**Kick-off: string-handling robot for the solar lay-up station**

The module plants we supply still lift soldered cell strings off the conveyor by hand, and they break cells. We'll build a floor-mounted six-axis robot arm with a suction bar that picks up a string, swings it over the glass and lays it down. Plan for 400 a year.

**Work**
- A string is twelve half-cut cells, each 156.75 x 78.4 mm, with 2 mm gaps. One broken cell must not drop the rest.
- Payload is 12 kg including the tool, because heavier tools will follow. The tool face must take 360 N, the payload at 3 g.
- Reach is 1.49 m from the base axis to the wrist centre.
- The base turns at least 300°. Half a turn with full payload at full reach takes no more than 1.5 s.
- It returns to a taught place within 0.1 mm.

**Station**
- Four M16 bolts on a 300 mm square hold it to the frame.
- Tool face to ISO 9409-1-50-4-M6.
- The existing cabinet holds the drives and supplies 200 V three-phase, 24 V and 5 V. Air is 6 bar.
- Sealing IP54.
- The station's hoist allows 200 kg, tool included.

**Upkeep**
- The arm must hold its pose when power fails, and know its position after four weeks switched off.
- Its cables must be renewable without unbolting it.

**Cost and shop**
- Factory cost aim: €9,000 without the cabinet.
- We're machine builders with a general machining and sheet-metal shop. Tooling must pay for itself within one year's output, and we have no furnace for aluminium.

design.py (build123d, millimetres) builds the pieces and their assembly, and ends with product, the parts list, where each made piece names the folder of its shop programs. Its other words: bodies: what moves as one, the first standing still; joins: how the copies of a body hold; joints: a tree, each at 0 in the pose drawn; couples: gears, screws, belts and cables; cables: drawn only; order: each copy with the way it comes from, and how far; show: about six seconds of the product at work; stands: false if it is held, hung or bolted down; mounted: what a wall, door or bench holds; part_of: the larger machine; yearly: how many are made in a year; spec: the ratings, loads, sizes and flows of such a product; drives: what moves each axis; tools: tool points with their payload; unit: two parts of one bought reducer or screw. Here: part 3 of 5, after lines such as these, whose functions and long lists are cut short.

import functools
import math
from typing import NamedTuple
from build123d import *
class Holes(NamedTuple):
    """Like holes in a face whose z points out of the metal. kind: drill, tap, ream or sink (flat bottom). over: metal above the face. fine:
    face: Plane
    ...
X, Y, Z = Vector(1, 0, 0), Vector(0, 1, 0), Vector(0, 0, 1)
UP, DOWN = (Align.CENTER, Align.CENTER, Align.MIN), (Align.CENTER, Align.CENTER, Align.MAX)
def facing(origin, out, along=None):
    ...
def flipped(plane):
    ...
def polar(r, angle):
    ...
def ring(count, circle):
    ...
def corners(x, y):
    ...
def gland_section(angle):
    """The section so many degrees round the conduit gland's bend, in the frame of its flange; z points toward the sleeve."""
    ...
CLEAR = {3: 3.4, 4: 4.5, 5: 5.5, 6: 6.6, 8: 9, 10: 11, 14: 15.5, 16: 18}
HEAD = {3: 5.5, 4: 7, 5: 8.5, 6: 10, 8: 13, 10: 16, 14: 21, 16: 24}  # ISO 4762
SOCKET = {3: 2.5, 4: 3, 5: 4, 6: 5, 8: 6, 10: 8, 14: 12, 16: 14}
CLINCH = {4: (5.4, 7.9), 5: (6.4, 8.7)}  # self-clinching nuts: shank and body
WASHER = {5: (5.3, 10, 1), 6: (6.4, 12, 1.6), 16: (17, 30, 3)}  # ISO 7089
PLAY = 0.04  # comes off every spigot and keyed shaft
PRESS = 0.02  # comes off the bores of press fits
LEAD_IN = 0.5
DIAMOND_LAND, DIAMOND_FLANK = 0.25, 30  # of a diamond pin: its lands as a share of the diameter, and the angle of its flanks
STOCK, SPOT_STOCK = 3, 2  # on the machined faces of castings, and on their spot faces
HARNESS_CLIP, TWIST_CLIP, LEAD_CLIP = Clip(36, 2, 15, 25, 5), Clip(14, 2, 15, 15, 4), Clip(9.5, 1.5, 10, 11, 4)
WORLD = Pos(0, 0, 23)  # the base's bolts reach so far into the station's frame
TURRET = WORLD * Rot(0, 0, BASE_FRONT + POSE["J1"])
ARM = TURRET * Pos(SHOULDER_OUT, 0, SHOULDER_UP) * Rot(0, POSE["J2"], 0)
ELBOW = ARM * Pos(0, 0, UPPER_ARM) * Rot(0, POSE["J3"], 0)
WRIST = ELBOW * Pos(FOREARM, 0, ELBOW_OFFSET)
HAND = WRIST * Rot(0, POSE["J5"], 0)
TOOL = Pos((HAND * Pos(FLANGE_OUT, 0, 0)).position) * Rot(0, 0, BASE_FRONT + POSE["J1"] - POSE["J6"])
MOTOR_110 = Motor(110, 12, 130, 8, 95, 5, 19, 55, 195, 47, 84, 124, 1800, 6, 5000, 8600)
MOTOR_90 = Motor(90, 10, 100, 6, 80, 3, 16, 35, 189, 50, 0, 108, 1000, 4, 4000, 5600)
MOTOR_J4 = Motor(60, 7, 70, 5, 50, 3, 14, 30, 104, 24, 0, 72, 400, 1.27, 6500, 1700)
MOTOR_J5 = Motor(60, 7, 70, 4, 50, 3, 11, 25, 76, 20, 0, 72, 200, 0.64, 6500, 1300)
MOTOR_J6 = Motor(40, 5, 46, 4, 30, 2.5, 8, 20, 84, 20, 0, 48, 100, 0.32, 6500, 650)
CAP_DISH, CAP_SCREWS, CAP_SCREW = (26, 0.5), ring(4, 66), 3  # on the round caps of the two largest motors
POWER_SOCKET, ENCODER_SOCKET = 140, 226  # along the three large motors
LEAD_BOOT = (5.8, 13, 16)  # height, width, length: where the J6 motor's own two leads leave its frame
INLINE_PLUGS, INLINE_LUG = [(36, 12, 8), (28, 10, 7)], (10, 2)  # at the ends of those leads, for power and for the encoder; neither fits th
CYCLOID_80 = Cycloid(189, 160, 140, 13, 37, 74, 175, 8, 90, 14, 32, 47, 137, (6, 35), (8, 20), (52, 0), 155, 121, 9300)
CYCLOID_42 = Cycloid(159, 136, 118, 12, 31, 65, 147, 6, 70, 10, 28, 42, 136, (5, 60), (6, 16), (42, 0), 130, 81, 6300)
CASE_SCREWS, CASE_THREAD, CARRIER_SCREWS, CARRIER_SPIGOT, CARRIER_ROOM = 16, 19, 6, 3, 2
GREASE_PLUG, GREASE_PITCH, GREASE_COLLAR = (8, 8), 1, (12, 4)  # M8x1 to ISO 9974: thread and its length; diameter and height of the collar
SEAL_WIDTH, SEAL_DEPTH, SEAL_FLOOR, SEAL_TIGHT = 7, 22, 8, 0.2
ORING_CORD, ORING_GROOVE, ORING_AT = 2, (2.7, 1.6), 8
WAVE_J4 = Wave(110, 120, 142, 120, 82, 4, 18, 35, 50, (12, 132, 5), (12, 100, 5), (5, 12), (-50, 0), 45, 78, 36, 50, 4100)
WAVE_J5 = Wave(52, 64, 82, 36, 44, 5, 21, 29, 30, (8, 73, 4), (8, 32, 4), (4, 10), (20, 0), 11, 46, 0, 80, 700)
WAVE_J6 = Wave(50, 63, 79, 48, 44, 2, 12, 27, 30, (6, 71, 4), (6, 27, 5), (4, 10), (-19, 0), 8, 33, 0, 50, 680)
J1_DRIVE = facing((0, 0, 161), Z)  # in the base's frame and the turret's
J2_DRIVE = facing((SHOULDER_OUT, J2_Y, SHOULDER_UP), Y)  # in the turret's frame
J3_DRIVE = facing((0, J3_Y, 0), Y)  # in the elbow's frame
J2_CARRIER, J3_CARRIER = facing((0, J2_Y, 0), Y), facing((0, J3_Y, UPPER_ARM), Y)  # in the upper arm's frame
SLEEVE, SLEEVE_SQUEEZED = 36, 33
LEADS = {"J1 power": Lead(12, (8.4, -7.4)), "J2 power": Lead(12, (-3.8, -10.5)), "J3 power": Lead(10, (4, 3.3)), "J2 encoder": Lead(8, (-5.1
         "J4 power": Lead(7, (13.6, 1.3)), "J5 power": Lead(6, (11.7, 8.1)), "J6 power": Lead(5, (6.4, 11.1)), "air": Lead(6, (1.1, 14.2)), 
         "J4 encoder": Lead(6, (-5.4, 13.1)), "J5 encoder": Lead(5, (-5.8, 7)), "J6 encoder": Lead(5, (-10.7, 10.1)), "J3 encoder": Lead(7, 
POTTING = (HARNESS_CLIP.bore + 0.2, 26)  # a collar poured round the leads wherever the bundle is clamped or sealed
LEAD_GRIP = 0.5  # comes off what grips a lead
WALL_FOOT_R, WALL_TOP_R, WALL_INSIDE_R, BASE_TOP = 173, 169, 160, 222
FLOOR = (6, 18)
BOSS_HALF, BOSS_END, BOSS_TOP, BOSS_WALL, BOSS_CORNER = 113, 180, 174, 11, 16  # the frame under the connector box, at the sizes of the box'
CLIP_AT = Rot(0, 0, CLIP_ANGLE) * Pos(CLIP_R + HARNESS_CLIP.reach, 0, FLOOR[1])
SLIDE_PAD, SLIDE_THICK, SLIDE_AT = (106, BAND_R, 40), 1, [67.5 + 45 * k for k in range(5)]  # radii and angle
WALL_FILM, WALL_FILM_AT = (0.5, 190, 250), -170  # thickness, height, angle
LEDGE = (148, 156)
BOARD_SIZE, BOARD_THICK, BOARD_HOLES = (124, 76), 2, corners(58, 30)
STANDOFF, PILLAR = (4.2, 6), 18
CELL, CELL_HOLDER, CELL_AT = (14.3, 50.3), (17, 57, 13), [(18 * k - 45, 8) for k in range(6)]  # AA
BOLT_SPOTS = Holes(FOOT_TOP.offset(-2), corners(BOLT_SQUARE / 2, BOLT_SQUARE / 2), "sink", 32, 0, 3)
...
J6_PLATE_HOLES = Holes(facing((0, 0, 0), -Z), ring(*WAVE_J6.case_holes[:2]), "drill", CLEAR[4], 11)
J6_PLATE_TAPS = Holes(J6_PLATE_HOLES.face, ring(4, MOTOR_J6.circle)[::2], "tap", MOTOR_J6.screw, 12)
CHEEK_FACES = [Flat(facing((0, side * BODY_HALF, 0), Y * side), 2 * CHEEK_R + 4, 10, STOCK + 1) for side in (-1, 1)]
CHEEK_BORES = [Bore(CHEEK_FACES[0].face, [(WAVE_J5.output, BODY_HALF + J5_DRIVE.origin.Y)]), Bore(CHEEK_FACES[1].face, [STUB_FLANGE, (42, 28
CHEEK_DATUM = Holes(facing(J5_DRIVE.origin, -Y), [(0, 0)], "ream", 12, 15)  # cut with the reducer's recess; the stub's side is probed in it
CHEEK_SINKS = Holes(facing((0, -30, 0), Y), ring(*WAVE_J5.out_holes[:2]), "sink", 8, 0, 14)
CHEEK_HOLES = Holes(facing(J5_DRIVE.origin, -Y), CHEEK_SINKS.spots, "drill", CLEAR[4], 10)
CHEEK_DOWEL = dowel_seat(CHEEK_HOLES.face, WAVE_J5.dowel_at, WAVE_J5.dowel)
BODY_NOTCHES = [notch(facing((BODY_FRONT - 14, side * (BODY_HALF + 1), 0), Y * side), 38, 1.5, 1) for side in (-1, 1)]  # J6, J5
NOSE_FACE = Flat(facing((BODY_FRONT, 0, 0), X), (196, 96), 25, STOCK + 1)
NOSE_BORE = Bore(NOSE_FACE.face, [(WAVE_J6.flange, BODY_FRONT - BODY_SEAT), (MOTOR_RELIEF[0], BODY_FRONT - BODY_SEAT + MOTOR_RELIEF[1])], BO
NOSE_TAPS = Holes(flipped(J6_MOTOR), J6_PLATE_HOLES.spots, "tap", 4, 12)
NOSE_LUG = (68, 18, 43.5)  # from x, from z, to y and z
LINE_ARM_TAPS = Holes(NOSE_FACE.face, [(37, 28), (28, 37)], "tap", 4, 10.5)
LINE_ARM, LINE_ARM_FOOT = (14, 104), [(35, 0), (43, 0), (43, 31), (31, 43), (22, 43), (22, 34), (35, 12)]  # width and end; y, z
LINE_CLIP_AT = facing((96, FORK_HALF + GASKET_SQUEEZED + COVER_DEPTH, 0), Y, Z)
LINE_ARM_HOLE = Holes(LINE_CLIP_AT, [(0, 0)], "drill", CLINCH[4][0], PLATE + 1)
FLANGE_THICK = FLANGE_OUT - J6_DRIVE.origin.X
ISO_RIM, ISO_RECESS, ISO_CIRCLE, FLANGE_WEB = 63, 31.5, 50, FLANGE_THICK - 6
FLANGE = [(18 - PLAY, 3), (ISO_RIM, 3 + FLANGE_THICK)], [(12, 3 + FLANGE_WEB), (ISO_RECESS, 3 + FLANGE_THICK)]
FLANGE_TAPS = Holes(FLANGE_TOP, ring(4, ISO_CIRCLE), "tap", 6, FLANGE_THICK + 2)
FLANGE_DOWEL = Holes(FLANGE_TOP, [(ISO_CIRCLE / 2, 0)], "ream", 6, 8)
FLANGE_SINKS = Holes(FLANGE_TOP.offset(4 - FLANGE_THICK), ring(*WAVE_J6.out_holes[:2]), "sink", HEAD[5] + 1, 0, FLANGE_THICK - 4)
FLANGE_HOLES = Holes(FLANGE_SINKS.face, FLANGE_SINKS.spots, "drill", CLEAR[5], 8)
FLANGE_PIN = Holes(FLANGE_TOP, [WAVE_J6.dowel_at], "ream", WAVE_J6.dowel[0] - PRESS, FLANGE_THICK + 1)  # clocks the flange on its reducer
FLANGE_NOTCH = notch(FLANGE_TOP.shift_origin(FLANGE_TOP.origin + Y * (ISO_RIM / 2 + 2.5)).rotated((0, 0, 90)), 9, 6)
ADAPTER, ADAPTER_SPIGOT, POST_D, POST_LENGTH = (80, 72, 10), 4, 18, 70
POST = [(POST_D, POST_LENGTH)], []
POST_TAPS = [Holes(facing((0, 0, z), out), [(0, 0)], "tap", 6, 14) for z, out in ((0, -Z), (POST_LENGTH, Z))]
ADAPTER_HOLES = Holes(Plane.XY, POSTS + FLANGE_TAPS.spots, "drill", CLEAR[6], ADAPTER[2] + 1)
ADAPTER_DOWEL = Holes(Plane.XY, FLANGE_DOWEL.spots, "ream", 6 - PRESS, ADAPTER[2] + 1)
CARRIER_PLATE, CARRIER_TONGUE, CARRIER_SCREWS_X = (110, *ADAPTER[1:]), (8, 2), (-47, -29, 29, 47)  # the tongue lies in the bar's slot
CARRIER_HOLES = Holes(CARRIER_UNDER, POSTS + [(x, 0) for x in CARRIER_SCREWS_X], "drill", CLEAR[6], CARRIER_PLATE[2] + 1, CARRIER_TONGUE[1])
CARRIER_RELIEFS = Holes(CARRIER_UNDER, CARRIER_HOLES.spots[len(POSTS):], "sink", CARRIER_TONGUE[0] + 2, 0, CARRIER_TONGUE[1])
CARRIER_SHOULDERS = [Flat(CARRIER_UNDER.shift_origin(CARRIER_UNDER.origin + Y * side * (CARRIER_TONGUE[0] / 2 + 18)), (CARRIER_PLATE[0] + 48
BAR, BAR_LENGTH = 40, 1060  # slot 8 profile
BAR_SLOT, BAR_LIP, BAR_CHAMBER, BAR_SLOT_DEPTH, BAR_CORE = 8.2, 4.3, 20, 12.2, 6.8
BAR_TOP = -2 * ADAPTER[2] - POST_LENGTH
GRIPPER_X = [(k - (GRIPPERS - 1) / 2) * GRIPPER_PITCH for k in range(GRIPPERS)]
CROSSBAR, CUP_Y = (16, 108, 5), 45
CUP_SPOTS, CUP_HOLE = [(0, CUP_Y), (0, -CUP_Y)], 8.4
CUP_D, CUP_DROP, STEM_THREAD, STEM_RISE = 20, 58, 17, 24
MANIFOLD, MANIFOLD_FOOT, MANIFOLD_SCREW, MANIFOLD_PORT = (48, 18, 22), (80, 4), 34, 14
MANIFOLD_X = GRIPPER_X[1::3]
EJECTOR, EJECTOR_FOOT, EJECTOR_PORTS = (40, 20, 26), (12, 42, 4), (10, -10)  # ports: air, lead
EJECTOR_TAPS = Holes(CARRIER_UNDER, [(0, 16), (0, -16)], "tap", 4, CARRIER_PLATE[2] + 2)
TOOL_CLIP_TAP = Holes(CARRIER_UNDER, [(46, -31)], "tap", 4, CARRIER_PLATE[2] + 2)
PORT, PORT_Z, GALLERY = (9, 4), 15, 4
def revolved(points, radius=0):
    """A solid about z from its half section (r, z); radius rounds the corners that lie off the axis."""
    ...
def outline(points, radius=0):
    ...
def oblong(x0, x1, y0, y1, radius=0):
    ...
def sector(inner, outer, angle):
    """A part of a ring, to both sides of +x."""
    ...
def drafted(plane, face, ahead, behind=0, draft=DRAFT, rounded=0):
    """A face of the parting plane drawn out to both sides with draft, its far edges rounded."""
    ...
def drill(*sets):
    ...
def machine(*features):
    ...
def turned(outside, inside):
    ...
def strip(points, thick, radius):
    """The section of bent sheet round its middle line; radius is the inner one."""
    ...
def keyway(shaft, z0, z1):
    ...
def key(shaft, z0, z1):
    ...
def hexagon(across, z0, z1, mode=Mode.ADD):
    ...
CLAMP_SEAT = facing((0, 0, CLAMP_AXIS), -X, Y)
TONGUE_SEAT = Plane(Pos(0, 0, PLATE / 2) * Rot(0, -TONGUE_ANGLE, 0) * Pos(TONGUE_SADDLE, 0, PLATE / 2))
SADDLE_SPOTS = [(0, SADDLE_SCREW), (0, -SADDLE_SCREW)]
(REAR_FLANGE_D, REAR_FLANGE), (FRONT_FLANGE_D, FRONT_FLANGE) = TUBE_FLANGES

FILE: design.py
def pulley_groove():
    """Where one side of the groove on +x leaves the rim, and where its straight flank starts and ends."""
    (radius, depth), rim = PULLEY_GROOVE, PULLEY_D / 2
    along, across = Vector(polar(1, PULLEY_FLARE)), Vector(polar(1, PULLEY_FLARE + 90))
    foot = X * (rim - depth + radius) + across * radius
    beside = foot + across * PULLEY_TIP
    flank = math.sqrt((rim - PULLEY_TIP) ** 2 - beside.dot(across) ** 2) - beside.dot(along)
    return (beside + along * flank).normalized() * rim, foot + along * flank, foot


def make_pulley():
    (_, rim), (_, top) = PULLEY[0]
    tip, head, foot = pulley_groove()
    with BuildSketch() as groove:
        with BuildLine():
            flank = Line(foot, head)
            TangentArc(head, tip, tangent=flank % 1)
            TangentArc(foot, (PULLEY_D / 2 - PULLEY_GROOVE[1], 0), tangent=-(flank % 0))
            Polyline(tip, tip + X, (tip.X + 1, 0))
            mirror(about=Plane.XZ)
        make_face()
    with BuildPart() as pulley:
        add(turned(*PULLEY))
        with BuildSketch(Plane.XY.offset(rim)):
            with PolarLocations(0, PULLEY_TEETH):
                add(groove.sketch)
        extrude(amount=top - rim, mode=Mode.SUBTRACT)
        keyway(MOTOR_J5.shaft, 0, top)
        drill(PULLEY_TAP)
    return pulley.part


def make_j5_stub():
    with BuildPart() as stub:
        add(turned(*STUB))
        drill(STUB_HOLES, DRUM_TAPS)
    return stub.part


def make_lead_drum():
    """z = 0 is the fork's side. The leads come up through its bore and run in a curved slot out to its track, which they meet at +x"""
    seat, track = STUB_SEAT.origin.Y + STUB_LENGTH - FORK_HALF, DRUM_R - J6_LEAD / 2
    skirt, hub = BEARING_61908[0] / 2 + 0.2, BEARING_61908[0] / 2 + 2.5
    with BuildPart() as drum:
        add(revolved([(STUB_BORE / 2, seat), (skirt, seat), (skirt, 0.3), (hub, 0.3), (hub, TRAY_FLOOR[0]), (DRUM_RIM, TRAY_FLOOR[0]), (DRUM_RIM, TRAY_FLOOR[1]), (track, TRAY_FLOOR[1]), (track, TRAY_TOP), (STUB_BORE / 2, TRAY_TOP)]))
        with BuildSketch(Plane.XY.offset(TRAY_TOP)):
            with BuildLine():
                CenterArc((DRUM_R - LEAD_BEND, 0), LEAD_BEND, 0, 150)
            trace(line_width=J6_LEAD + 0.2)
        extrude(amount=LEAD_GRIP - 2 * J6_LEAD, mode=Mode.SUBTRACT)
        drill(Holes(Plane.XY.offset(TRAY_TOP), DRUM_TAPS.spots, "drill", CLEAR[3], TRAY_TOP))
    return drum.part


def make_drum_cap():
    """The drum's outer flange, which squeezes the two leads in their slot"""
    with BuildPart() as cap:
        Cylinder(DRUM_RIM, TRAY_WALL, align=UP)
        fillet(cap.edges().filter_by(GeomType.CIRCLE), 0.8)
        drill(Holes(Plane.XY.offset(TRAY_WALL), DRUM_TAPS.spots, "drill", CLEAR[3], TRAY_WALL))
    return cap.part


def make_lead_tray():
    """z = 0 is the fork's side. A round wall keeps the leads on the drum, and two lipped walls guide their U; the plugs lie in the floor's window"""
    inner, outer, top = DRUM_RIM + 1, DRUM_RIM + 1 + TRAY_WALL, TRAY_TOP + TRAY_WALL
    (clip_x, clip_y), gap = TRAY_CLIP, LEAD_CLIP.width / 2 + 1
    with BuildPart() as tray:
        with BuildSketch(Plane.XY.offset(TRAY_FLOOR[0])):
            add(oblong(TRAY_ENDS[0], 0, -outer, outer, 20))
            add(oblong(TRAY_ENDS[1], 0, -outer, outer))
            add(oblong(*TRAY_WINDOW, 4), mode=Mode.SUBTRACT)
            add(oblong(clip_x + gap, 0, 0, clip_y + 4, 4), mode=Mode.SUBTRACT)
        extrude(amount=TRAY_FLOOR[1] - TRAY_FLOOR[0])
        with BuildSketch():
            Circle(outer)
            add(oblong(TRAY_ENDS[1], 0, -outer, -inner))
            add(oblong(TRAY_ENDS[1], clip_x - gap, inner, outer))
        extrude(amount=top)
        with BuildSketch(Plane.XY.offset(TRAY_TOP)):
            add(oblong(TRAY_ENDS[1], 0, -outer, 1 - DRUM_R))
            add(oblong(TRAY_ENDS[1], clip_x - gap, DRUM_R - 1, outer))
        extrude(amount=TRAY_WALL)
        # lugs for its screws, and the boss of the clip
        with BuildSketch():
            with Locations(*FORK_TAPS[1].spots, TRAY_CLIP):
                Circle(5)
        extrude(amount=TRAY_FLOOR[1])
        Cylinder(inner, top, align=UP, mode=Mode.SUBTRACT)
        # the gate by which the leads leave the drum
        extrude(Plane.XY.offset(TRAY_FLOOR[1]) * oblong(-outer, 0, -inner, 2 * J6_LEAD - DRUM_R), TRAY_TOP - TRAY_FLOOR[1], dir=Z, mode=Mode.SUBTRACT)
        drill(Holes(Plane.XY.offset(TRAY_FLOOR[1]), [*FORK_TAPS[1].spots, TRAY_CLIP], "drill", CLEAR[4], TRAY_FLOOR[1]))
    return tray.part


def make_line_arm():
    """Narrow where it passes the fork's cheek at the ends of J5's range"""
    (width, end), x, y = LINE_ARM, BODY_FRONT + PLATE / 2, LINE_CLIP_AT.origin.Y - PLATE / 2
    with BuildPart() as arm:
        extrude(strip([(x, LINE_ARM_FOOT[0][0]), (x, y), (end, y)], PLATE, BEND), width / 2, both=True)
        extrude(NOSE_FACE.face * outline(LINE_ARM_FOOT, 2), PLATE, dir=X)
        drill(Holes(NOSE_FACE.face.offset(PLATE), LINE_ARM_TAPS.spots, "drill", CLEAR[4], PLATE), LINE_ARM_HOLE)
    return arm.part


@functools.cache
def wrist_body_casting():
    front, cheek = BODY_FRONT + STOCK, BODY_HALF + STOCK
    with BuildPart() as casting:
        with BuildSketch(Plane.XZ):
            with BuildLine():
                FilletPolyline((BODY_BACK - 4, 0), *BODY_OUTLINE, radius=BODY_ROUND)
                Polyline(BODY_OUTLINE[-1], (front, 0), (BODY_BACK - 4, 0))
            make_face()
        revolve(axis=Axis.X)
        with Locations(facing((0, 0, 0), Y)):
            add(revolved([(0, -cheek), (CHEEK_R - 1, -cheek), (CHEEK_R, 0), (CHEEK_R - 1, cheek), (0, cheek)]))
        add(drafted(Plane.XZ, oblong(NOSE_LUG[0], front, *NOSE_LUG[1:], 2), 0, NOSE_LUG[2], draft=1, rounded=1))
        # room of the J6 motor, and the cored ways for its leads
        extrude(Plane.YZ.offset(BOOT_WAY[0]) * oblong(0, BOOT_WAY[1], -BOOT_WAY[2] / 2, BOOT_WAY[2] / 2, 4), front - BOOT_WAY[0], dir=X, mode=Mode.SUBTRACT)
        with Locations(Plane.YZ.offset(BODY_ROOM[1])):
            r, length = BODY_ROOM[0] / 2, front - BODY_ROOM[1] + 10
            add(revolved([(0, 0), (r, 0), (r, length), (0, length)], 5), mode=Mode.SUBTRACT)
        with Locations(facing((0, 0, 0), Y)):
            Cylinder(CHEEK_BORES[1].rough / 2, BODY_HALF + 2 * STOCK, align=UP, mode=Mode.SUBTRACT)
    return casting.part


def make_wrist_body():
    with BuildPart() as body:
        add(wrist_body_casting())
        machine(*CHEEK_FACES, *CHEEK_BORES, CHEEK_SINKS, CHEEK_HOLES, CHEEK_DOWEL, CHEEK_DATUM, STUB_TAPS, *BODY_NOTCHES)
        machine(NOSE_FACE, NOSE_BORE, NOSE_TAPS, LINE_ARM_TAPS)
    return body.part


def make_j6_motor_plate():
    with BuildPart() as plate:
        add(turned(*J6_PLATE))
        drill(J6_PLATE_HOLES, J6_PLATE_TAPS, J6_KEY_HOLE, J6_KEY_TAP)
    return plate.part


def make_tool_flange():
    with BuildPart() as flange:
        add(turned(*FLANGE))
        machine(FLANGE_TAPS, FLANGE_DOWEL, FLANGE_SINKS, FLANGE_HOLES, FLANGE_PIN, FLANGE_NOTCH)
    return flange.part


# ================================================================ suction bar
def make_adapter_plate():
    """Mates with the ISO 9409-1-50-4-M6 flange."""
    with BuildPart() as plate:
        Box(*ADAPTER, align=DOWN)
        Cylinder((ISO_RECESS - PLAY) / 2, ADAPTER_SPIGOT, align=UP)
        chamfer(plate.edges().group_by(Axis.Z)[-1], LEAD_IN)
        drill(ADAPTER_HOLES, ADAPTER_DOWEL)
    return plate.part


def make_carrier_plate():
    with BuildPart() as plate:
        Box(*CARRIER_PLATE[:2], CARRIER_PLATE[2] + CARRIER_TONGUE[1], align=DOWN)
        machine(*CARRIER_SHOULDERS, CARRIER_RELIEFS, CARRIER_HOLES, EJECTOR_TAPS, TOOL_CLIP_TAP)
    return plate.part


def make_post():
    with BuildPart() as post:
        add(turned(*POST))
        drill(*POST_TAPS)
    return post.part


def bar_outline():
    """Four T-slots of 8 mm."""
    a, lip, root = BAR / 2, BAR / 2 - BAR_LIP, BAR / 2 - BAR_SLOT_DEPTH
    half = [(a, BAR_SLOT / 2), (lip, BAR_SLOT / 2), (lip, BAR_CHAMBER / 2), (lip - 2.5, BAR_CHAMBER / 2), (root, BAR_CHAMBER / 2 - lip + 2.5 + root)]
    side = [(a, 2 - a)] + [(x, -y) for x, y in half] + half[::-1] + [(a, a - 2)]
    return [tuple(Vector(p).rotate(Axis.Z, turn))[:2] for turn in (0, 90, 180, 270) for p in side]


def make_suction_bar():
    with BuildPart() as bar:
        with BuildSketch(Plane.YZ):
            add(outline(bar_outline()))
            Circle(BAR_CORE / 2, mode=Mode.SUBTRACT)
        extrude(amount=BAR_LENGTH / 2, both=True)
    return bar.part


def make_crossbar():
    with BuildPart() as crossbar:
        with BuildSketch():
            RectangleRounded(*CROSSBAR[:2], 4)
            Circle(CLEAR[6] / 2, mode=Mode.SUBTRACT)
            with Locations(CUP_SPOTS):
                Circle(CUP_HOLE / 2, mode=Mode.SUBTRACT)
        extrude(amount=CROSSBAR[2])
    return crossbar.part


# ================================================================ bought: servo motors
def motor_section(m):
    """The frame: square, with its corners cut back so that a driver reaches the flange screws."""
    notch = polar(m.circle / 2, 45)[0] - HEAD[m.screw] / 2 - 0.5
    with BuildSketch() as section:
        Rectangle(m.size, m.size)
        Rectangle(m.across_corners, m.across_corners, rotation=45, mode=Mode.INTERSECT)
        with Locations(corners(notch + m.size / 4, notch + m.size / 4)):
            RectangleRounded(m.size / 2, m.size / 2, HEAD[m.screw] / 2, mode=Mode.SUBTRACT)
    return section.sketch.face()


def motor_inside(m):
    """Bearing diameter and width, rotor diameter, and where the windings end."""
    return round(m.size * 0.42), round(m.size * 0.12), round(m.size * 0.5), round(m.length * 0.68)


def make_motor_stator(m):
    seat, wide, rotor, end = motor_inside(m)
    with BuildPart() as stator:
        with BuildSketch():
            Rectangle(m.size, m.size)
            Circle(m.circle / 2 + m.screw - 1, mode=Mode.INTERSECT)
            with Locations(ring(4, m.circle)):
                Circle(CLEAR[m.screw] / 2, mode=Mode.SUBTRACT)
        extrude(amount=m.plate)
        Cylinder((m.pilot - PLAY) / 2, m.spigot, align=DOWN)
        chamfer(stator.edges().group_by(Axis.Z)[0], LEAD_IN)
        extrude(motor_section(m), m.length, dir=Z)
        if m is MOTOR_J6:
            with Locations((m.size / 2, 0, m.length)):
                Box(*LEAD_BOOT, align=(Align.MIN, Align.CENTER, Align.MAX))
        if m.cap_d:  # seam of the end shield
            with BuildSketch(Plane.XY.offset(m.length - 23)):
                Rectangle(2 * m.size, 2 * m.size)
                Circle(m.size / 2 - 1, mode=Mode.SUBTRACT)
            extrude(amount=1.5, mode=Mode.SUBTRACT)
        way, room = m.shaft / 2 + 1, m.size * 0.38
        add(revolved([(0, -m.spigot), (way, -m.spigot), (way, 2), (seat / 2, 2), (seat / 2, 2 + wide), (rotor / 2 + 0.5, 2 + wide), (rotor / 2 + 0.5, end - wide), (seat / 2, end - wide),
                      (seat / 2, end), (way, end), (way, end + 2), (room, end + 2), (room, m.length), (0, m.length)]), mode=Mode.SUBTRACT)
    return stator.part


def make_motor_rotor(m, end_tap=0):
    _, wide, rotor, end = motor_inside(m)
    r = (m.shaft - PLAY) / 2
    with BuildPart() as part:
        add(revolved([(0, -m.shaft_length), (r - LEAD_IN, -m.shaft_length), (r, LEAD_IN - m.shaft_length), (r, 2 + wide), (r + 2, 2 + wide), (r + 2, 5 + wide), (rotor / 2, 5 + wide), (rotor / 2, end - wide - 3),
                      (r + 2, end - wide - 3), (r + 2, end - wide), (r, end - wide), (r, m.length + 3), (m.size / 5, m.length + 3), (m.size / 5, m.length + 4), (0, m.length + 4)]))
        key(m.shaft, 2 - m.shaft_length, -m.spigot - 5)
        if end_tap:
            drill(Holes(facing((0, 0, -m.shaft_length), -Z), [(0, 0)], "tap", end_tap, 3 * end_tap))
    return part.part


def make_ring(bore_d, outside, width):
    with BuildPart() as part:
        with BuildSketch():
            Circle(outside / 2)
            Circle(bore_d / 2, mode=Mode.SUBTRACT)
        extrude(amount=width)
    return part.part


def make_support_ring(outer):
    """One ring of the J5 support bearing; the inner one carries the row of balls"""
    (inside, outside, width), split, ball, gap = BEARING_61908, 47, 6.5, 0.1 * outer
    with BuildPart() as part:
        add(make_ring(split + gap, outside, width) if outer else make_ring(inside, split, width))
        with Locations((0, 0, width / 2)):
            Torus((inside + outside) / 4, (ball + gap) / 2, mode=Mode.SUBTRACT if outer else Mode.ADD)
    return part.part


def make_motor_bearing(m):
    return make_ring(m.shaft, *motor_inside(m)[:2])


def make_motor_brake(m):
    return make_ring(m.shaft + 1, m.size * 0.76, m.length - motor_inside(m)[3] - 4)


def make_motor_encoder(m):
    """The cap with its sensor board; the code disc turns with the rotor."""
    with BuildPart() as cap:
        if m.cap_d:
            with Locations((0, 0, m.length)):
                Cylinder(m.cap_d / 2, m.cap, align=UP)
            fillet(cap.edges().group_by(Axis.Z)[-1], 4)
            top = Plane.XY.offset(m.length + m.cap)
            drill(Holes(top, [(0, 0)], "sink", *CAP_DISH), Holes(top, CAP_SCREWS, "sink", HEAD[CAP_SCREW] + 1.5, CAP_SCREW))
            with BuildSketch(top):  # the heads of its screws
                with Locations(CAP_SCREWS):
                    Circle(HEAD[CAP_SCREW] / 2)
                    RegularPolygon(SOCKET[CAP_SCREW] / 2, 6, major_radius=False, mode=Mode.SUBTRACT)
            extrude(amount=-CAP_SCREW)
        else:
            extrude(Plane.XY.offset(m.length) * motor_section(m), m.cap, dir=Z)
        for z0, z1 in ((0, 6), (7.6, m.cap - 5)):
            with Locations((0, 0, m.length + z0)):
                Cylinder(m.size * 0.3, z1 - z0, align=UP, mode=Mode.SUBTRACT)
    return cap.part


def make_angle_plug(d, rise, length):
    """Keyed round plug: its socket stands on z = 0, and the lead leaves along +x."""
    with BuildPart() as plug:
        Cylinder(d / 2, rise, align=UP)
        with Locations(Plane.YZ.offset(-d / 2 - 1).shift_origin((-d / 2 - 1, 0, rise))):
            add(turned([(d + 2, d + 4), (d - 2, length - 18), (d, length - 4), (d - 8, length + d / 2 + 1)], []))
    return plug.part


def make_flat_plug(length, width, height):
    """Keyed, latching plug with its socket, which lies on z = 0; the lead runs along x."""
    with BuildPart() as plug:
        Box(length, width, height, align=UP)
        fillet(plug.edges().filter_by(Axis.X).group_by(Axis.Z)[-1], 3)
    return plug.part


def make_inline_plug(size):
    """With a lug on its +y side."""
    with BuildPart() as plug:
        add(make_flat_plug(*size))
        with BuildSketch():
            add(oblong(-5, 5, 0, INLINE_LUG[0] + 4, 2))
            with Locations((0, INLINE_LUG[0])):
                Circle(CLEAR[3] / 2, mode=Mode.SUBTRACT)
        extrude(amount=INLINE_LUG[1])
    return plug.part


# ================================================================ bought: reducers; their teeth are not drawn
def main_bearing(g):
    """Bore, outside, width and the two places of a cycloidal reducer's angular-contact bearings."""
    wide = round(g.length / 5)
    return g.carrier - 16, g.carrier + 10, wide, (9, g.length - 6 - wide)


def make_cycloid_case(g):
    _, outside, wide, (front, rear) = main_bearing(g)
    r, neck, groove = (g.pilot - PLAY) / 2, g.carrier / 2 + 0.5, g.seat + ORING_AT
    with BuildPart() as case:
        add(revolved([(neck, 5), (r, 5), (r, g.lip), (g.flange / 2, g.lip), (g.flange / 2, g.seat), (r, g.seat), (r, groove), (r - ORING_GROOVE[1], groove), (r - ORING_GROOVE[1], groove + ORING_GROOVE[0]), (r, groove + ORING_GROOVE[0]),
                      (r, g.length - 3), (r - 1, g.length - 2), (neck, g.length - 2), (neck, rear + wide), (outside / 2, rear + wide), (outside / 2, front), (neck, front)]))
        drill(Holes(Plane.XY.offset(g.seat), ring(CASE_SCREWS, g.case_circle), "sink", CLEAR[g.case_screw], g.seat - g.lip))
    return case.part


def carrier_taps(g):
    return Holes(facing((0, 0, 0), -Z), ring(CARRIER_SCREWS, g.out_circle), "tap", g.out_screw, round(1.8 * g.out_screw + 2))


def dowel_hole(unit):
    """In the output face of a reducer."""
    (d, length), (x, y) = unit.dowel, unit.dowel_at
    return Holes(facing((0, 0, 0), -Z), [(x, -y)], "sink", d, length / 2 + 1)

def make_cycloid_carrier(g):
    """The output flange with the two cycloid discs that it carries."""
    seat, outside, wide, (front, rear) = main_bearing(g)
    r, waist, disc, middle = (g.carrier - PLAY) / 2, (seat - PLAY) / 2, outside / 2 - 1, (front + wide + rear) / 2
    discs = [p for z0, z1 in ((front + wide + 1, middle - 1), (middle + 1, rear - 1)) for p in ((waist, z0), (disc, z0), (disc, z1), (waist, z1))]
    with BuildPart() as carrier:
        add(revolved([(g.hub / 2 + 4, 0), (r - LEAD_IN, 0), (r, LEAD_IN), (r, front), (waist, front), *discs, (waist, rear + wide), (r, rear + wide), (r, g.length),
                      (g.hub / 2 - 5, g.length), (g.hub / 2 - 5, g.length - 10), (g.hub / 2 + 4, g.length - 10)]))
        drill(carrier_taps(g), dowel_hole(g))
    return carrier.part


def gear_tip(g):
    return g.length - 14


def make_input_gear(g, m):
    shaft_end = g.motor_at - m.shaft_length
    with BuildPart() as gear:
        with Locations((0, 0, gear_tip(g))):
            top = g.motor_at - m.spigot - 4 - gear_tip(g)
            add(turned([(g.hub - 12, 17), (g.hub, top)], [(CLEAR[g.gear_screw[0]], shaft_end - gear_tip(g)), (m.shaft, top)]))
        keyway(m.shaft, shaft_end, g.motor_at)
    return gear.part


def wave_inside(w):
    """Where the output flange ends, and the crossed-roller bearing's bore, outside, start and width."""
    wide = min(w.lip - w.start - 2, 12)
    return 2 * w.out_holes[2] + 4, w.output - 4, w.output + 6, w.start + 2, wide


def wave_taps(w):
    return Holes(facing((0, 0, 0), -Z), ring(*w.out_holes[:2]), "tap", w.out_holes[2], 2 * w.out_holes[2] + 1)


def make_wave_case(w):
    thick, _, outside, start, wide = wave_inside(w)
    neck, cup, body, pilot = w.output / 2 + 0.3, w.cup / 2 + 0.5, (w.body - PLAY) / 2, (w.pilot - PLAY) / 2
    way, step = cup if w is WAVE_J6 else w.shaft / 2 + 0.03, max(thick, start + wide) + 1  # at J6 the back is open, and the wave generator goes in on its motor
    with BuildPart() as case:
        add(revolved([(neck, w.start), (body, w.start), (body, w.lip), ((w.flange - PLAY) / 2, w.lip), ((w.flange - PLAY) / 2, w.seat), (pilot, w.seat), (pilot, w.length - LEAD_IN), (pilot - LEAD_IN, w.length),
                      (way, w.length), (way, w.seat - 1), (cup, w.seat - 1), (cup, step), (neck, step), (neck, start + wide), (outside / 2, start + wide), (outside / 2, start), (neck, start)]))
        drill(Holes(Plane.XY.offset(w.seat), ring(*w.case_holes[:2]), "sink", CLEAR[w.case_holes[2]], w.seat - w.lip))
    return case.part


def make_flexspline(w):
    """The output flange with its thin cup."""
    thick, seat, _, start, wide = wave_inside(w)
    r, race, cup, end = (w.output - PLAY) / 2, (seat - PLAY) / 2, w.cup / 2, max(thick, start + wide + 0.5)
    middle = [(w.hollow / 2, end), (w.hollow / 2, 2), (w.hollow / 2 + 0.7, 0)] if w.hollow else [(0, end), (0, 4), (9, 4), (9, 0)] if w is WAVE_J6 else [(0, end), (0, 0)]
    with BuildPart() as output:
        add(revolved([(r - LEAD_IN, 0), (r, LEAD_IN), (r, start), (race, start), (race, start + wide), (r, start + wide), (r, end), (cup, end), (cup, w.seat - 2), (cup - 1, w.seat - 2), (cup - 1, end), *middle]))
        drill(wave_taps(w), dowel_hole(w), *[GUIDE_TAPS] * bool(w.hollow))
    return output.part


def make_wave_generator(w):
    cam, z0, z1 = w.cup / 2 - 1.3, w.seat - 9, w.seat - 2
    with BuildPart() as generator:
        if w is WAVE_J6:  # sits on the motor's shaft
            add(revolved([(w.shaft / 2, z0), (cam, z0), (cam, z1), (8, z1), (8, w.shaft_end), (w.shaft / 2, w.shaft_end)]))
            keyway(w.shaft, z0, w.shaft_end)
            drill(J6_HUB_TAP._replace(over=1))
        else:
            r = (w.shaft - PLAY) / 2
            add(revolved([(w.hollow / 2, z0), (cam, z0), (cam, z1), (r, z1), (r, w.shaft_end - LEAD_IN), (r - LEAD_IN, w.shaft_end), (w.hollow / 2, w.shaft_end)]))
            key(w.shaft, w.length + 3, w.shaft_end - 2)
    return generator.part


# ================================================================ bought: standard parts
@functools.cache
def make_screw(d, length):
    """ISO 4762."""
    head, tip = HEAD[d] / 2, min(0.12 * d, 0.6)
    with BuildPart() as screw:
        add(revolved([(0, -length), (d / 2 - tip, -length), (d / 2, tip - length), (d / 2, 0), (head, 0), (head, 0.9 * d), (0.9 * head, d), (0, d)]))
        hexagon(SOCKET[d], 0.45 * d, d, Mode.SUBTRACT)
    return screw.part


@functools.cache
def make_button_screw(d, length):
    """ISO 7380."""
    with BuildPart() as screw:
        add(revolved([(0, -length), (0.38 * d, -length), (d / 2, 0.12 * d - length), (d / 2, 0), (0.95 * d, 0), (0.95 * d, 0.08 * d), (0.86 * d, 0.22 * d), (0.4 * d, 0.55 * d), (0, 0.55 * d)]))
        hexagon(SOCKET[d] - 0.5, 0.2 * d, d, Mode.SUBTRACT)
    return screw.part


@functools.cache
def make_set_screw(d, length):
    """ISO 4026."""
    with BuildPart() as screw:
        add(revolved([(0, -length), (0.38 * d, -length), (d / 2, 0.12 * d - length), (d / 2, 0), (0, 0)]))
        hexagon(d / 2, -0.39 * length, 0, Mode.SUBTRACT)
    return screw.part


def make_grease_plug():
    """Its collar lies on z = 0; the sealing ring in the collar is not drawn"""
    (d, length), (collar, height) = GREASE_PLUG, GREASE_COLLAR
    with BuildPart() as plug:
        add(revolved([(0, -length), (d / 2 - LEAD_IN, -length), (d / 2, LEAD_IN - length), (d / 2, 0), (collar / 2, 0), (collar / 2, height - LEAD_IN), (collar / 2 - LEAD_IN, height), (0, height)]))
        hexagon(d / 2, 0, height, Mode.SUBTRACT)
    return plug.part


def make_nut(d, across, height):
    """ISO 4032."""
    with BuildPart() as nut:
        hexagon(across, 0, height)
        add(revolved([(d / 2, 0), (across / 2, 0), (0.58 * across, 0.12 * height), (0.58 * across, 0.88 * height), (across / 2, height), (d / 2, height)]), mode=Mode.INTERSECT)
    return nut.part


def make_lock_nut():
    """ISO 7040, M8."""
    with BuildPart() as nut:
        add(make_nut(8, 13, 6.8))
        add(revolved([(4, 6.8), (6.1, 6.8), (5.2, 9.2), (4, 9.2)]))
    return nut.part


def make_clinch_nut(d):
    """z = 0 lies on the sheet."""
    shank, body = CLINCH[d]
    return revolved([(d / 2, -0.9), (shank / 2, -0.9), (shank / 2, 0), (body / 2, 0), (body / 2, 2), (d / 2, 2)])


def make_outlet(thread, across, rise, length, way):
    """Angled bulkhead fitting or socket; its thread points to -z, its nose to +x."""
    with BuildPart() as outlet:
        hexagon(across, 0, 4)
        Cylinder(thread / 2, FORK_WALL, align=DOWN)
        Cylinder(across / 2 - 1, rise + across / 2, align=UP)
        with Locations(facing((0, 0, rise), X)):
            Cylinder(across / 2 - 1.5, length, align=UP)
            Cylinder(way / 2, length, align=UP, mode=Mode.SUBTRACT)
        with Locations((0, 0, rise + way / 2 + 0.5)):
            Cylinder(way / 2 + 0.1, 2 * length, align=DOWN, mode=Mode.SUBTRACT)
    return outlet.part


def make_p_clip(c):
    """Its screw stands at the origin, and the leads run along y, on the -x side."""
    with BuildPart() as clip:
        with BuildSketch(Plane.XZ):
            add(oblong(-c.reach, c.screw + 1, 0, c.band))
            with Locations((-c.reach, c.r)):
                Circle(c.r)
                Circle(c.bore / 2, mode=Mode.SUBTRACT)
        extrude(amount=c.width / 2, both=True)
        drill(Holes(Plane.XY.offset(c.band), [(0, 0)], "drill", CLEAR[c.screw], c.band))
    return clip.part


def make_dowel(d, length):
    with BuildPart() as pin:
        Cylinder(d / 2, length, align=UP)
        chamfer(pin.edges().filter_by(GeomType.CIRCLE), d / 10)
    return pin.part


def make_diamond_pin(d, length):
    """Its lower half is pressed in; the upper one bears only on two lands, which look along y."""
    head, land, slope = d - PLAY, DIAMOND_LAND * d, math.tan(math.radians(DIAMOND_FLANK))
    tip = (math.sqrt(head ** 2 - land ** 2) + land / slope) / 2
    with BuildPart() as pin:
        add(turned([(d, length / 2), (head, length)], []))
        with BuildSketch(Plane.XY.offset(length / 2)):
            Circle(d)
            add(outline([(tip * slope, 0), (0, tip), (-tip * slope, 0), (0, -tip)]), mode=Mode.SUBTRACT)
        extrude(amount=length / 2, mode=Mode.SUBTRACT)
    return pin.part


def make_shaft_seal(shaft, outside):
    r, big = shaft / 2, (outside + SEAL_TIGHT) / 2
    with BuildPart() as seal:
        add(revolved([(big, 0), (big, SEAL_WIDTH), (r + 1, SEAL_WIDTH), (r + 1, 3), (r - 0.2, 2), (r + 1, 1), (r + 2.5, 1), (r + 2.5, SEAL_WIDTH - 2), (big - 1.5, SEAL_WIDTH - 2), (big - 1.5, 0)]))
    return seal.part


def make_oring(root, cord):
    """As it lies, stretched, on the root of its groove."""
    with BuildPart() as oring:
        Torus((root + cord) / 2, cord / 2)
    return oring.part


def case_oring(g):
    return make_oring(g.pilot - 2 * ORING_GROOVE[1], ORING_CORD)


def make_buffer(d, height, stud, length):
    with BuildPart() as buffer:
        Cylinder(d / 2, height, align=UP)
        fillet(buffer.edges().group_by(Axis.Z)[-1], 1.5)
        with Locations((0, 0, height)):
            Cylinder(d / 5, 1.5, align=DOWN, mode=Mode.SUBTRACT)
        Cylinder(stud / 2, length, align=DOWN)
    return buffer.part


def make_conduit_gland():
    """Grips the sleeve; its flange lies on z = 0. The flange's screws clamp the bend at its aim; the two are drawn as one"""
    side, thick = ENTRY_FLANGE
    with BuildPart() as gland:
        with BuildSketch():
            RectangleRounded(side, side, 5)
            with Locations(ENTRY_TAPS.spots):
                Circle(CLEAR[4] / 2, mode=Mode.SUBTRACT)
        extrude(amount=thick)
        with Locations((0, 0, -thick)):
            add(turned([(ENTRY_D - 0.3, 2 * thick)], []))
            Cylinder(SLEEVE / 2, 2 * thick, align=UP, mode=Mode.SUBTRACT)
        with BuildSketch(Plane.XY.offset(thick)):
            Circle(SLEEVE / 2 + GLAND_WALL)
            Circle(SLEEVE / 2, mode=Mode.SUBTRACT)
        revolve(axis=Axis((*polar(GLAND_R, GLAND_AIM), thick), polar(1, GLAND_AIM + 90)), revolution_arc=GLAND_ANGLE)
        with BuildSketch(Plane(gland_section(GLAND_ANGLE))):
            Circle(GLAND_SOCKET[0] / 2)
            Circle(SLEEVE / 2, mode=Mode.SUBTRACT)
        extrude(amount=GLAND_SOCKET[1])
        chamfer(gland.faces().sort_by(Axis((0, 0, 0), polar(1, GLAND_AIM)))[-1].edges(), LEAD_IN)
    return gland.part


def make_grommet():
    """Seals on the two leads of J3, which stretch its holes. The cover squeezes shut the slit by which it goes round them; that is left out"""
    r, top = ENTRY_D / 2 + GROMMET_TIGHT, PLATE + GROMMET_LIP
    with BuildPart() as grommet:
        add(revolved([(0, -GROMMET_LIP), (r - 1.5, -GROMMET_LIP), (r + 1.2, 0), (r, 0), (r, PLATE), (r + 2, PLATE), (r + 1, top), (0, top)]))
        for lead, y in OUTLET_LEADS.items():
            with Locations((0, y)):
                Cylinder((LEADS[lead].d - LEAD_GRIP) / 2, 2 * top, mode=Mode.SUBTRACT)
    return grommet.part


def make_lead_bush():
    """Grips each of the wrist's leads where their twist ends. The slits by which it goes round them are left out"""
    with BuildPart() as bush:
        with BuildSketch():
            Circle(BUSH[0] / 2)
            for lead, at in zip(WRIST_LEADS, BUSH_HOLES):
                with Locations(at):
                    Circle((LEADS[lead].d - LEAD_GRIP) / 2, mode=Mode.SUBTRACT)
        extrude(amount=BUSH[1])
    return bush.part


def make_collar(places):
    """Poured round the leads, which run along z through these places; it grips and seals each of them."""
    with BuildPart() as collar:
        with BuildSketch():
            Circle(POTTING[0] / 2)
            for lead, at in places.items():
                with Locations(at):
                    Circle(LEADS[lead].d / 2, mode=Mode.SUBTRACT)
        extrude(amount=POTTING[1] / 2, both=True)
    return collar.part


def make_wall_film():
    thick, height, angle = WALL_FILM
    with BuildPart() as film:
        extrude(sector(WALL_INSIDE_R - thick, WALL_INSIDE_R, angle), height, dir=Z)
    return film.part


def make_roof_strip():
    """As it is stuck under the roof of the connector box."""
    width, thick = FOAM_STRIP
    with BuildPart() as foam:
        with BuildSketch(Plane.YZ.offset(BOSS_END - width)):
            add(oblong(-BOSS_HALF, BOSS_HALF, 0, BOSS_TOP, BOSS_CORNER))
            add(oblong(thick - BOSS_HALF, BOSS_HALF - thick, 0, BOSS_TOP - thick, BOSS_CORNER - thick), mode=Mode.SUBTRACT)
            add(oblong(-BOSS_HALF, BOSS_HALF, 0, BOSS_TOP - BOSS_CORNER), mode=Mode.SUBTRACT)
        extrude(amount=width)
    return foam.part


def make_sill_strip():
    """As it is stuck on the end of the frame, where the edge of the box's floor sinks into it."""
    with BuildPart() as foam:
        Box(2 * BOSS_HALF, *FOAM_STRIP, align=UP)
    return foam.part


def make_belt():
    """Its teeth are not drawn"""
    with BuildPart() as belt:
        with BuildSketch():
            SlotCenterToCenter(BELT_CENTRES, PULLEY_D + 2 * BELT_BACK)
            SlotCenterToCenter(BELT_CENTRES, PULLEY_D, mode=Mode.SUBTRACT)
        extrude(amount=BELT_WIDTH / 2, both=True)
    return belt.part


def make_motor_band():
    """A strap round the J3 motor, for its leads to be tied to."""
    with BuildPart() as band:
        with BuildSketch():
            add(outline([tuple(Vector(p).rotate(Axis.Z, turn))[:2] for turn in (0, 90, 180, 270) for p in ((MOTOR_90.size / 2 + 0.8, -30), (MOTOR_90.size / 2 + 0.8, 30))]))
            add(outline([tuple(Vector(p).rotate(Axis.Z, turn))[:2] for turn in (0, 90, 180, 270) for p in ((MOTOR_90.size / 2, -29.6), (MOTOR_90.size / 2, 29.6))]), mode=Mode.SUBTRACT)
            add(motor_section(MOTOR_90), mode=Mode.SUBTRACT)
        extrude(amount=6)
    return band.part


SOCKET_HEIGHT, HOOD_HEIGHT = 26, 52


def make_panel_socket(length, span):
    cut, screws, width = SOCKET_WIDTHS
    with BuildPart() as socket:
        with BuildSketch():
            RectangleRounded(width, span + 10, 4)
            with Locations(corners(screws / 2, span / 2)):
                Circle(CLEAR[4] / 2, mode=Mode.SUBTRACT)
        extrude(amount=4)
        extrude(oblong(-width / 2, width / 2, 5 - span / 2, span / 2 - 5, 4), SOCKET_HEIGHT, dir=Z)
        Box(cut - 4, length - 6, 12, align=DOWN)
        with Locations((0, 0, SOCKET_HEIGHT)):
            Box(cut - 2, length - 4, 16, align=DOWN, mode=Mode.SUBTRACT)
    return socket.part


def make_cabinet_plug(length, span):
    """Hood and insert, with the gland at its upper end."""
    cut, _, width = SOCKET_WIDTHS
    with BuildPart() as plug:
        add(drafted(Plane.XY, oblong(-width / 2, width / 2, 5 - span / 2, span / 2 - 5, 7), HOOD_HEIGHT, rounded=4))
        Box(cut - 2 + 2 * PRESS, length - 4 + 2 * PRESS, 15, align=DOWN)
        with Locations(facing((0, span / 2 - 9, 30), Y)):
            add(turned([(28, 9), (24, 16)], []))
    return plug.part


def make_fitting(thread, length, d, height, tube=6):
    """Push-in fitting; its thread points to -z."""
    with BuildPart() as fitting:
        hexagon(d, 0, height / 2)
        Cylinder(d / 2 - 0.5, height, align=UP)
        Cylinder(thread / 2, length, align=DOWN)
        with Locations((0, 0, height)):
            Cylinder(tube / 2, height - 2, align=DOWN, mode=Mode.SUBTRACT)
            Cylinder(min(tube, thread - 3) / 2, height + length, align=DOWN, mode=Mode.SUBTRACT)
    return fitting.part


def make_port_plug(d, length):
    """z = 0 lies on the port's mouth."""
    with BuildPart() as plug:
        Cylinder(d / 2 + PRESS, length, align=DOWN)
        Cylinder(d / 2 + 1, 6, align=UP)
        fillet(plug.edges().group_by(Axis.Z)[-1], 1)
    return plug.part


def make_pillar():
    with BuildPart() as pillar:
        hexagon(5.5, 0, PILLAR)
        Cylinder(1.5, 6, align=DOWN)
        with Locations((0, 0, PILLAR)):
            Cylinder(1.5, 6, align=DOWN, mode=Mode.SUBTRACT)
    return pillar.part


CELL_BAY, CELL_AXIS = (14.6, 50.5), 8.5


def make_cell_holder():
    with BuildPart() as holder:
        Box(*CELL_HOLDER, align=UP)
        with Locations(facing((0, 0, CELL_AXIS), Y)):
            Cylinder(CELL_BAY[0] / 2, CELL_BAY[1], mode=Mode.SUBTRACT)
        # the sides grip the cell at its middle only
        with Locations([(0, side * 17, CELL_AXIS) for side in (1, -1)]):
            Box(CELL_HOLDER[0], CELL_BAY[1] - 34, CELL[0], align=UP, mode=Mode.SUBTRACT)
        with Locations((0, 0, CELL_AXIS)):
            Box(CELL[0] - 1, CELL_BAY[1], CELL[0], align=UP, mode=Mode.SUBTRACT)
    return holder.part


def make_cell():
    with BuildPart() as cell:
        Cylinder(CELL[0] / 2, CELL[1] - 1.2, align=UP)
        Cylinder(2.5, CELL[1], align=UP)
    return cell.part


T_NUT, T_NUT_NECK = (16, 13, 5), 2


def make_t_nut():
    """z = 0 bears under the slot's lips."""
    with BuildPart() as nut:
        with BuildSketch(Plane.YZ):
            add(outline([(T_NUT[1] / 2, 0), (T_NUT[1] / 2, -T_NUT[2]), (-T_NUT[1] / 2, -T_NUT[2]), (-T_NUT[1] / 2, 0), (-4, 0), (-4, T_NUT_NECK), (4, T_NUT_NECK), (4, 0)]))
        extrude(amount=T_NUT[0] / 2, both=True)
        Cylinder(3, 20, mode=Mode.SUBTRACT)
    return nut.part


def make_cup_stem():
    """Sprung stem with a barb for the cup; z = 0 bears under the crossbar. Its valve shuts if no cell lies under the cup. Valve, spring and stroke are not drawn"""
    with BuildPart() as stem:
        hexagon(11, -4, 0)
        add(revolved([(0, STEM_RISE), (3.2, STEM_RISE), (3.2, STEM_THREAD), (4, STEM_THREAD), (4, -14), (2.5, -14), (2.5, 16 - CUP_DROP), (4, 16 - CUP_DROP), (4, 13 - CUP_DROP), (2.5, 13 - CUP_DROP), (2.5, 10.5 - CUP_DROP), (3, 10.5 - CUP_DROP), (2.3, 8 - CUP_DROP), (0, 8 - CUP_DROP)]))
        Cylinder(1.5, 2 * CUP_DROP, mode=Mode.SUBTRACT)
    return stem.part


def make_cup():
    with BuildPart() as cup:
        add(revolved([(CUP_D / 2, 0), (CUP_D / 2, 0.6), (4.5, 5), (6.5, 7), (4.5, 9), (4.5, 13), (2.2, 13), (2.2, 8), (4.5, 7), (2.5, 5), (CUP_D / 2 - 1, 0)]))
    return cup.part


def end_ports(length):
    """Two ports for 6 mm tube, and the gallery from one to the other."""
    with Locations([facing((way * length / 2, 0, PORT_Z), X * way) for way in (1, -1)]):
        add(make_ring(6, PORT[0] + 2, PORT[1]))
    with Locations(facing((0, 0, PORT_Z), X)):
        Cylinder(GALLERY / 2, length, mode=Mode.SUBTRACT)


def make_manifold():
    with BuildPart() as manifold:
        Box(*MANIFOLD, align=UP)
        Box(MANIFOLD_FOOT[0], MANIFOLD[1], MANIFOLD_FOOT[1], align=UP)
        with Locations(facing((0, 0, PORT_Z), Y)), Locations([(k * MANIFOLD_PORT, 0) for k in (-1, 0, 1)]):
            Cylinder(PORT[0] / 2, MANIFOLD[1] + 2 * PORT[1])
            Cylinder(1.5, MANIFOLD[1] + 2 * PORT[1], mode=Mode.SUBTRACT)
        end_ports(MANIFOLD[0])
        drill(Holes(Plane.XY.offset(MANIFOLD_FOOT[1]), [(MANIFOLD_SCREW, 0), (-MANIFOLD_SCREW, 0)], "drill", CLEAR[6], MANIFOLD_FOOT[1]))
    return manifold.part


def make_ejector():
    """Air comes in at the +y side, blows through the nozzle across the gallery and leaves opposite; the vacuum leaves at both ends."""
    with BuildPart() as ejector:
        Box(*EJECTOR, align=UP)
        Box(*EJECTOR_FOOT, align=UP)
        with Locations([facing((x, EJECTOR[1] / 2, PORT_Z), Y) for x in EJECTOR_PORTS]):
            add(make_ring(6, PORT[0] + 2, PORT[1]))
        end_ports(EJECTOR[0])
        with Locations(facing((EJECTOR_PORTS[0], 0, PORT_Z), Y)):
            add(revolved([(0, EJECTOR[1] / 2), (2, EJECTOR[1] / 2), (1, 4), (1, -4), (3, -EJECTOR[1] / 2), (0, -EJECTOR[1] / 2)]), mode=Mode.SUBTRACT)
        drill(Holes(Plane.XY.offset(EJECTOR_FOOT[2]), EJECTOR_TAPS.spots, "drill", CLEAR[4], EJECTOR_FOOT[2]))
    return ejector.part


# ================================================================ places
def seats(frame, holes, lift=0):
    """Where the heads of screws bear: lift above the face of their holes."""
    return [frame * holes.face.location * Pos(x, y, lift) for x, y in holes.spots]


def pin_seats(frame, holes, lift=0):
    """Seats whose x points away from the middle of their face."""
    return [at * Rot(0, 0, math.degrees(math.atan2(y, x))) for at, (x, y) in zip(seats(frame, holes, lift), holes.spots)]


FLIP = Rot(180, 0, 0)
LID_AT = WORLD * LID.offset(LID_SPACER[2]).location
BATTERY_AT = WORLD * BOARD_SEAT.location
BOARD_AT = BATTERY_AT * Pos(0, 0, STANDOFF[1] - SHEET)
CELL_HOLDERS = [BOARD_AT * Pos(x, y, BOARD_THICK) for x, y in CELL_AT]
STOP_AT = WORLD * STOP_FACE.face.location
DRIVE = {"J1": TURRET * J1_DRIVE.location, "J2": TURRET * J2_DRIVE.location, "J3": ELBOW * J3_DRIVE.location,
         "J4": ELBOW * J4_DRIVE.location, "J5": WRIST * J5_DRIVE.location, "J6": HAND * J6_DRIVE.location}
CARRIER = {"J1": WORLD * J1_DRIVE.location, "J2": ARM * J2_CARRIER.location, "J3": ARM * J3_CARRIER.location}
MOTOR = {"J1": DRIVE["J1"] * Pos(0, 0, CYCLOID_80.motor_at), "J2": DRIVE["J2"] * Pos(0, 0, CYCLOID_80.motor_at), "J3": DRIVE["J3"] * Pos(0, 0, CYCLOID_42.motor_at),
         "J4": ELBOW * J4_MOTOR.location, "J5": WRIST * J5_MOTOR.location, "J6": HAND * J6_MOTOR.location}
LARGE = ("J1", "J2")
FLANGE_AT = TOOL * FLIP * Pos(0, 0, -FLANGE[0][1][1])
MOTOR_PLATE_AT = WRIST * flipped(J5_MOTOR).location
STUB_AT = HAND * STUB_SEAT.location
TRAY_AT = WRIST * FORK_SIDES[1].location
DRUM_AT = STUB_AT * DRUM_TAPS.face.location * Pos(0, 0, FORK_HALF - STUB_SEAT.origin.Y - STUB_LENGTH)
BEARING_AT = WRIST * facing((0, BEARING_Y, 0), Y).location
COVERS = [WRIST * at.offset(GASKET_SQUEEZED).location for at in FORK_SIDES]
PULLEYS = [MOTOR["J5"] * Pos(0, 0, FORK_HALF + BELT_Y + PULLEY_MIDDLE) * FLIP, DRIVE["J5"] * Pos(0, 0, J5_DRIVE.origin.Y - BELT_Y + PULLEY_MIDDLE) * FLIP]
GEARS = [ELBOW * PINION_AT, ELBOW * WHEEL_AT]
SADDLES = [TURRET * TURRET_CLAMP_AT * CLAMP_SEAT.location] + [ARM * at.location * TONGUE_SEAT.location for at in ARM_CLAMPS]
BAR_AT = TOOL * Pos(0, 0, BAR_TOP - BAR / 2)
CARRIER_PLATE_AT = TOOL * Pos(0, 0, BAR_TOP + ADAPTER[2])
CROSSBARS = [TOOL * Pos(x, 0, BAR_TOP - BAR - CROSSBAR[2]) for x in GRIPPER_X]
STEMS = [at * Pos(x, y) for at in CROSSBARS for x, y in CUP_SPOTS]
MANIFOLDS = [TOOL * Pos(x, 0, BAR_TOP) for x in MANIFOLD_X]
END_PLUGS = [MANIFOLDS[k] * facing((way * (MANIFOLD[0] / 2 + PORT[1]), 0, PORT_Z), X * way).location for k, way in ((0, -1), (-1, 1))]
TOP_SCREWS_X = [x + way * MANIFOLD_SCREW for x in MANIFOLD_X for way in (-1, 1)]
SLOT_NUTS = [BAR_AT * Pos(x, 0, BAR / 2 - BAR_LIP) for x in (*TOP_SCREWS_X, *CARRIER_SCREWS_X)] + [BAR_AT * FLIP * Pos(x, 0, BAR / 2 - BAR_LIP) for x in GRIPPER_X]
GUIDE_AT = ELBOW * TUBE_AT * Pos(0, 0, -GUIDE_LENGTH)
BUSH_AT = ELBOW * TUBE_AT * Pos(0, 0, TUBE_LENGTH + TUBE_SPIGOT[1] - BUSH_SEAT[1])
CLIPS = [WORLD * CLIP_AT, TURRET * HANGER_CLIP_AT.location]
SLIDE_PADS = ([WORLD * Rot(0, 0, -angle) * Pos(0, 0, FLOOR[1]) for angle in SLIDE_AT] + [WORLD * Pos(0, 0, LEDGE[1])]
              + [TURRET * Rot(0, 0, 180 - angle) * Pos(0, 0, DISC_CEILING - SLIDE_THICK) for angle in SLIDE_AT])
SOCKETS = [LID_AT * Pos(x, y, SHEET) for x, y in SOCKET_AT]
EARTH_STUD = LID_AT * Pos(*EARTH_AT)
GREASE_OUTLET = LID_AT * Pos(*GREASE_OUTLET_AT, SHEET)
DRAIN_AT = WORLD * PEDESTAL_SEAT.drain.face.location


def plug_at(motor, m, along, round_about, lean):
    """A plug on a motor's side, round_about its axis from +x, its lead turned by lean."""
    r = m.cap_d / 2 if m.cap_d and along > m.length else m.size / 2
    return motor * Rot(0, 0, round_about) * Pos(r, 0, along) * Rot(0, 90, 0) * Rot(0, 0, lean)


PLUGS = [plug_at(MOTOR["J1"], MOTOR_110, POWER_SOCKET, 180, -80), plug_at(MOTOR["J1"], MOTOR_110, ENCODER_SOCKET, 180, -64),
         plug_at(MOTOR["J2"], MOTOR_110, POWER_SOCKET, 90, 50), plug_at(MOTOR["J2"], MOTOR_110, ENCODER_SOCKET, 90, 62)]
SMALL_PLUG = (18, 14, 40)
J3_PLUGS = [plug_at(MOTOR["J3"], MOTOR_90, along, -90, lean) for along, lean in ((POWER_SOCKET - 30, -90), (POWER_SOCKET + 20, -60))]
J4_PLUGS = [plug_at(MOTOR["J4"], MOTOR_J4, along, 180, 0) * Pos(0, y) for along, y in ((85, -9), (116, 9))]
J5_PLUGS = [MOTOR["J5"] * Pos(x, 0, MOTOR_J5.length + MOTOR_J5.cap) * Rot(0, 0, 90) for x in (9, -9)]
J6_PLUGS = [TRAY_AT * Pos(*at) * Rot(0, 0, turn) for at, turn in zip(INLINE_AT, (180, 0))]
LEAD_CLIPS = [TRAY_AT * Pos(*TRAY_CLIP, TRAY_FLOOR[1]) * Rot(0, 0, -90), COVERS[1] * COVER_CLIP_TAP.face.location, HAND * LINE_CLIP_AT.location,
              seats(CARRIER_PLATE_AT, TOOL_CLIP_TAP, -CARRIER_PLATE[2])[0] * FLIP * Rot(0, 0, -90)]  # the J6 leads in their tray; the tool's lines on the cover, the hand and the tool

CLINCH_NUTS = seats(WORLD, LID_HOLES, -SHEET) + seats(LID_AT, SOCKET_HOLES, -SHEET) + seats(ELBOW, TWIST_HOLE, -SHEET) + seats(HAND, LINE_ARM_HOLE, -PLATE)
EARTH_SEATS = seats(WORLD, BASE_EARTH_TAP) + seats(ARM, ARM_EARTH_TAP)
OUTLETS_AT = [at for h in OUTLET_TAPS for at in seats(WRIST, h)]

# The spigots centre the links, so their dowels are diamond pins, pressed in with the lands square to the radius.
# each set of dowels, which clock the links: diameter and length, where their middles lie (z out of the piece that grips them), and those pieces
DOWELS = {
    "Carrier dowel": (CYCLOID_80.dowel, pin_seats(WORLD, PEDESTAL_SEAT.dowel) + pin_seats(ARM, J2_HUB.dowel), ["Base-1", "Upper arm-1"]),
    "J3 dowel": (CYCLOID_42.dowel, pin_seats(ARM, J3_HUB.dowel), ["Upper arm-1"]),
    "Forearm dowel": (WAVE_J4.dowel, [at for h in TUBE_DOWELS for at in pin_seats(ELBOW * TUBE_AT, h)], ["Forearm tube-1"] * 2),
    "Wrist dowel": (WAVE_J5.dowel, pin_seats(HAND, CHEEK_DOWEL) + [at * FLIP for at in pin_seats(FLANGE_AT, FLANGE_PIN, -FLANGE_THICK)], ["Wrist body-1", "Tool flange-1"]),
}

# each set of socket screws: thread, length, and where their heads bear
SCREWS = {
    "Base bolt": (16, 40, seats(WORLD, BOLT_SPOTS, WASHER[16][2])),
    "Stop screw": (10, 30, seats(STOP_AT, STOP_HOLES)),
    "Battery cover screw": (3, 8, seats(WORLD, STANDOFF_HOLES, BATTERY_ROOM[2] + BATTERY_WALL + SEALING_WASHER[2])),
    "Lid screw": (4, 10, seats(WORLD, LID_HOLES, LID_SPACER[2] + SHEET)),
    "Socket screw": (4, 10, seats(LID_AT, SOCKET_HOLES, 4)),
    "Earth screw": (6, 20, [EARTH_STUD * FLIP * Pos(0, 0, WASHER[6][2])]),
    "Bonding screw": (5, 8, [at * Pos(0, 0, WASHER[5][2]) for at in EARTH_SEATS]),
    "Clip screw": (HARNESS_CLIP.screw, 8, [at * Pos(0, 0, HARNESS_CLIP.band) for at in CLIPS]),
    "J1 carrier screw": (14, 40, seats(WORLD, PEDESTAL_SEAT.holes)),
    "J2 carrier screw": (14, 50, seats(ARM, J2_HUB.holes)),
    "J3 carrier screw": (10, 30, seats(ARM, J3_HUB.holes)),
    "Large case screw": (8, 40, [at for seat in (J1_SEAT, J2_SEAT) for at in seats(TURRET, seat.case_taps, CYCLOID_80.seat - CYCLOID_80.lip)]),
    "J3 case screw": (6, 35, seats(ELBOW, J3_SEAT.case_taps, CYCLOID_42.seat - CYCLOID_42.lip)),
    "Large motor screw": (8, 25, [at for seat in (J1_SEAT, J2_SEAT) for at in seats(TURRET, seat.motor_taps, MOTOR_110.plate)]),
    "J3 motor screw": (6, 20, seats(ELBOW, J3_SEAT.motor_taps, MOTOR_90.plate)),
    "Large gear screw": (*CYCLOID_80.gear_screw, [DRIVE[j] * Pos(0, 0, gear_tip(CYCLOID_80)) * FLIP for j in LARGE]),
    "J3 gear screw": (*CYCLOID_42.gear_screw, [DRIVE["J3"] * Pos(0, 0, gear_tip(CYCLOID_42)) * FLIP]),
    "Guard screw": (5, 14, seats(TURRET, GUARD_TAPS, GATE_SEAL_SQUEEZED + 2 * SHEET)),
    "Shelf screw": (5, 12, seats(TURRET, SHELF_TAPS[0], SHEET) + seats(TURRET, SHELF_TAPS[1], PLATE)),
    "Zero plate screw": (4, 8, seats(TURRET, ZERO_TAPS, SHEET)),
    "Saddle screw": (5, 8, [at * Pos(x, y, SADDLE_THICK) for at in SADDLES for x, y in SADDLE_SPOTS]),
    "Arm bracket screw": (6, 12, [at for taps in ARM_CLAMP_TAPS for at in seats(ARM, taps, PLATE)]),
    "J4 case screw": (5, 30, seats(ELBOW, J4_TAPS, WAVE_J4.seat - WAVE_J4.lip)),
    "J4 motor screw": (5, 16, seats(ELBOW, J4_MOTOR_TAPS, MOTOR_J4.plate)),
    "Elbow cover screw": (5, 12, seats(ELBOW, ELBOW_COVER_TAPS, GASKET_SQUEEZED + PLATE)),
    "Gland screw": (4, 10, seats(ELBOW, ENTRY_TAPS, ENTRY_FLANGE[1])),
    "Twist bracket screw": (4, 10, seats(ELBOW, TWIST_TAPS, SHEET)),
    "Twist clip screw": (4, 8, seats(ELBOW, TWIST_HOLE, TWIST_CLIP.band)),
    "Cable tube screw": (4, 10, seats(GUIDE_AT, GUIDE_HOLES)),
    "J4 output screw": (5, 20, seats(ELBOW * TUBE_AT, TUBE_REAR_HOLES._replace(face=Plane.XY), REAR_FLANGE)),
    "Neck screw": (5, 20, seats(WRIST, NECK_TAPS, FRONT_FLANGE)),
